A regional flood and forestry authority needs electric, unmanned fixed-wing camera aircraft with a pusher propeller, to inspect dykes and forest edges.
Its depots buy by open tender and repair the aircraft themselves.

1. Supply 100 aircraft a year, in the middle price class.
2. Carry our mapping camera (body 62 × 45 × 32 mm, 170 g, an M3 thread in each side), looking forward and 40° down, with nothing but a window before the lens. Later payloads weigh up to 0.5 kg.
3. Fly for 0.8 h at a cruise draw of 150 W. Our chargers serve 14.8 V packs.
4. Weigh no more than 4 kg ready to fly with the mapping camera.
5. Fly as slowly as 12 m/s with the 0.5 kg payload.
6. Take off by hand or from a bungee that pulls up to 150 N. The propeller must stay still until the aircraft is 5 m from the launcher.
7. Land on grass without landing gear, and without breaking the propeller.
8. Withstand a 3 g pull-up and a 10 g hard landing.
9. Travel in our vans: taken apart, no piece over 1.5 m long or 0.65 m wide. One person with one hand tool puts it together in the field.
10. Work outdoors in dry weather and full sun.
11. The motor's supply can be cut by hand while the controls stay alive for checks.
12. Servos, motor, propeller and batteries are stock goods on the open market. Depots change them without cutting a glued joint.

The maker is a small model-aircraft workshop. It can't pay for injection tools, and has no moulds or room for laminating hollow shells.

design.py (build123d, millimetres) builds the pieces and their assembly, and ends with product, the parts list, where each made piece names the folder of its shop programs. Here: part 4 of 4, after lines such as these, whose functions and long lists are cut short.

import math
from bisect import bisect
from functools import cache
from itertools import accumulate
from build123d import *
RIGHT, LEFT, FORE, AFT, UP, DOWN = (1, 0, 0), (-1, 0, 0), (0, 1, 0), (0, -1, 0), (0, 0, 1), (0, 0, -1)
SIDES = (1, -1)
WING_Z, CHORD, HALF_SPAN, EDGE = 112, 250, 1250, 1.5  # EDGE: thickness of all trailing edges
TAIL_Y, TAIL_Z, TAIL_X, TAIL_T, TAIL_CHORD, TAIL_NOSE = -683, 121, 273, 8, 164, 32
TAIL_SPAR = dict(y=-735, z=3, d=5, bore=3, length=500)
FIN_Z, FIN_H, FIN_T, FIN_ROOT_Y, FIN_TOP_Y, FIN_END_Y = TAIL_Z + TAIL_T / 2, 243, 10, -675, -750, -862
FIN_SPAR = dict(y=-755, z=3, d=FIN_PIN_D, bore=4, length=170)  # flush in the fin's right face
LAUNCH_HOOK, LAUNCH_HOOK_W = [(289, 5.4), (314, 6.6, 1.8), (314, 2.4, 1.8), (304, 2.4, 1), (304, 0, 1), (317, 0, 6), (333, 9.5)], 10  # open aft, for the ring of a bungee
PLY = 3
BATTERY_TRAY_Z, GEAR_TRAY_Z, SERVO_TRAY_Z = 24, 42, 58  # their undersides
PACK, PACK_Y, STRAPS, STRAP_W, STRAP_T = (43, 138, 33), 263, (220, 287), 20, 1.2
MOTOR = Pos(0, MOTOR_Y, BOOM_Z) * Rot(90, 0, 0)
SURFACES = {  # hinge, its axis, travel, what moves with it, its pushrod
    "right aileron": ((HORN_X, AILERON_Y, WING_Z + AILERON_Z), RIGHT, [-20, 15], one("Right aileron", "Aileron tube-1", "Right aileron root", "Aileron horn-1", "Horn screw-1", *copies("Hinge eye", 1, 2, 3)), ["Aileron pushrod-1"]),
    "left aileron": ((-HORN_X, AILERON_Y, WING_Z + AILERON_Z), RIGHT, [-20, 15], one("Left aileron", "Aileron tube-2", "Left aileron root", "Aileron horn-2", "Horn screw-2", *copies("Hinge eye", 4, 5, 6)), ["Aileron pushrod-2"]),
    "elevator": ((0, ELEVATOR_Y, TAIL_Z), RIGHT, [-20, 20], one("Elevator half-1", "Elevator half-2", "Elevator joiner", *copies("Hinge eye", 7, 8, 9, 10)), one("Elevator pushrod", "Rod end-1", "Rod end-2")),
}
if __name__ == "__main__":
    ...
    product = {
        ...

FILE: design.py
        "show": [
            {"move": {"right aileron": -20, "left aileron": 15, "propeller": 360}, "seconds": 0.8, "steady": True},
            {"move": {"right aileron": 15, "left aileron": -20, "propeller": 1080}, "seconds": 1, "steady": True},
            {"move": {"right aileron": 0, "left aileron": 0, "elevator": -20, "propeller": 1800}, "seconds": 0.8, "steady": True},
            {"move": {"elevator": 20, "propeller": 2520}, "seconds": 0.8, "steady": True},
            {"move": {"elevator": 0, "rudder": 25, "propeller": 3240}, "seconds": 0.8, "steady": True},
            {"move": {"rudder": -25, "propeller": 3960}, "seconds": 0.8, "steady": True},
            {"move": {"rudder": 0, "propeller": 5040}, "seconds": 1, "steady": True},
        ],
        "spec": {
            "size": [2 * HALF_SPAN, 1340, FIN_Z + FIN_H],
            "grams": 3500,
            "volts": 14.8, "watts": 150, "run_hours": 0.8, "use": "outdoor",
            "loads": [  # a pull-up at 3 g, the tail in a gust, full thrust, the bungee, the packs in a hard landing, and the servos at stall
                *[{"on": f"{side} wing panel-1", "newtons": 50, "way": UP, "at": (s * 680, -CHORD / 4, WING_Z)} for side, s in zip(("Right", "Left"), SIDES)],
                {"on": "Tailplane-1", "newtons": 10, "way": DOWN, "at": (TAIL_X / 2, TAIL_SPAR["y"], FIN_Z)},
                {"on": "Fin-1", "newtons": 10, "way": RIGHT, "at": (-FIN_T / 2, FIN_SPAR["y"], FIN_Z + FIN_H / 2)},
                {"on": "Motor base-1", "newtons": 21, "way": FORE, "at": MOTOR.position},
                {"on": "Launch hook-1", "newtons": 150, "way": FORE, "at": (0, LAUNCH_HOOK[1][0], 4.5)},
                {"on": "Battery tray-1", "newtons": 100, "way": DOWN, "at": (0, PACK_Y, BATTERY_TRAY_Z + PLY)},
                *[{"joint": name, "newton_metres": 0.44} for name in (*SURFACES, "rudder")],
            ],
        },
    }
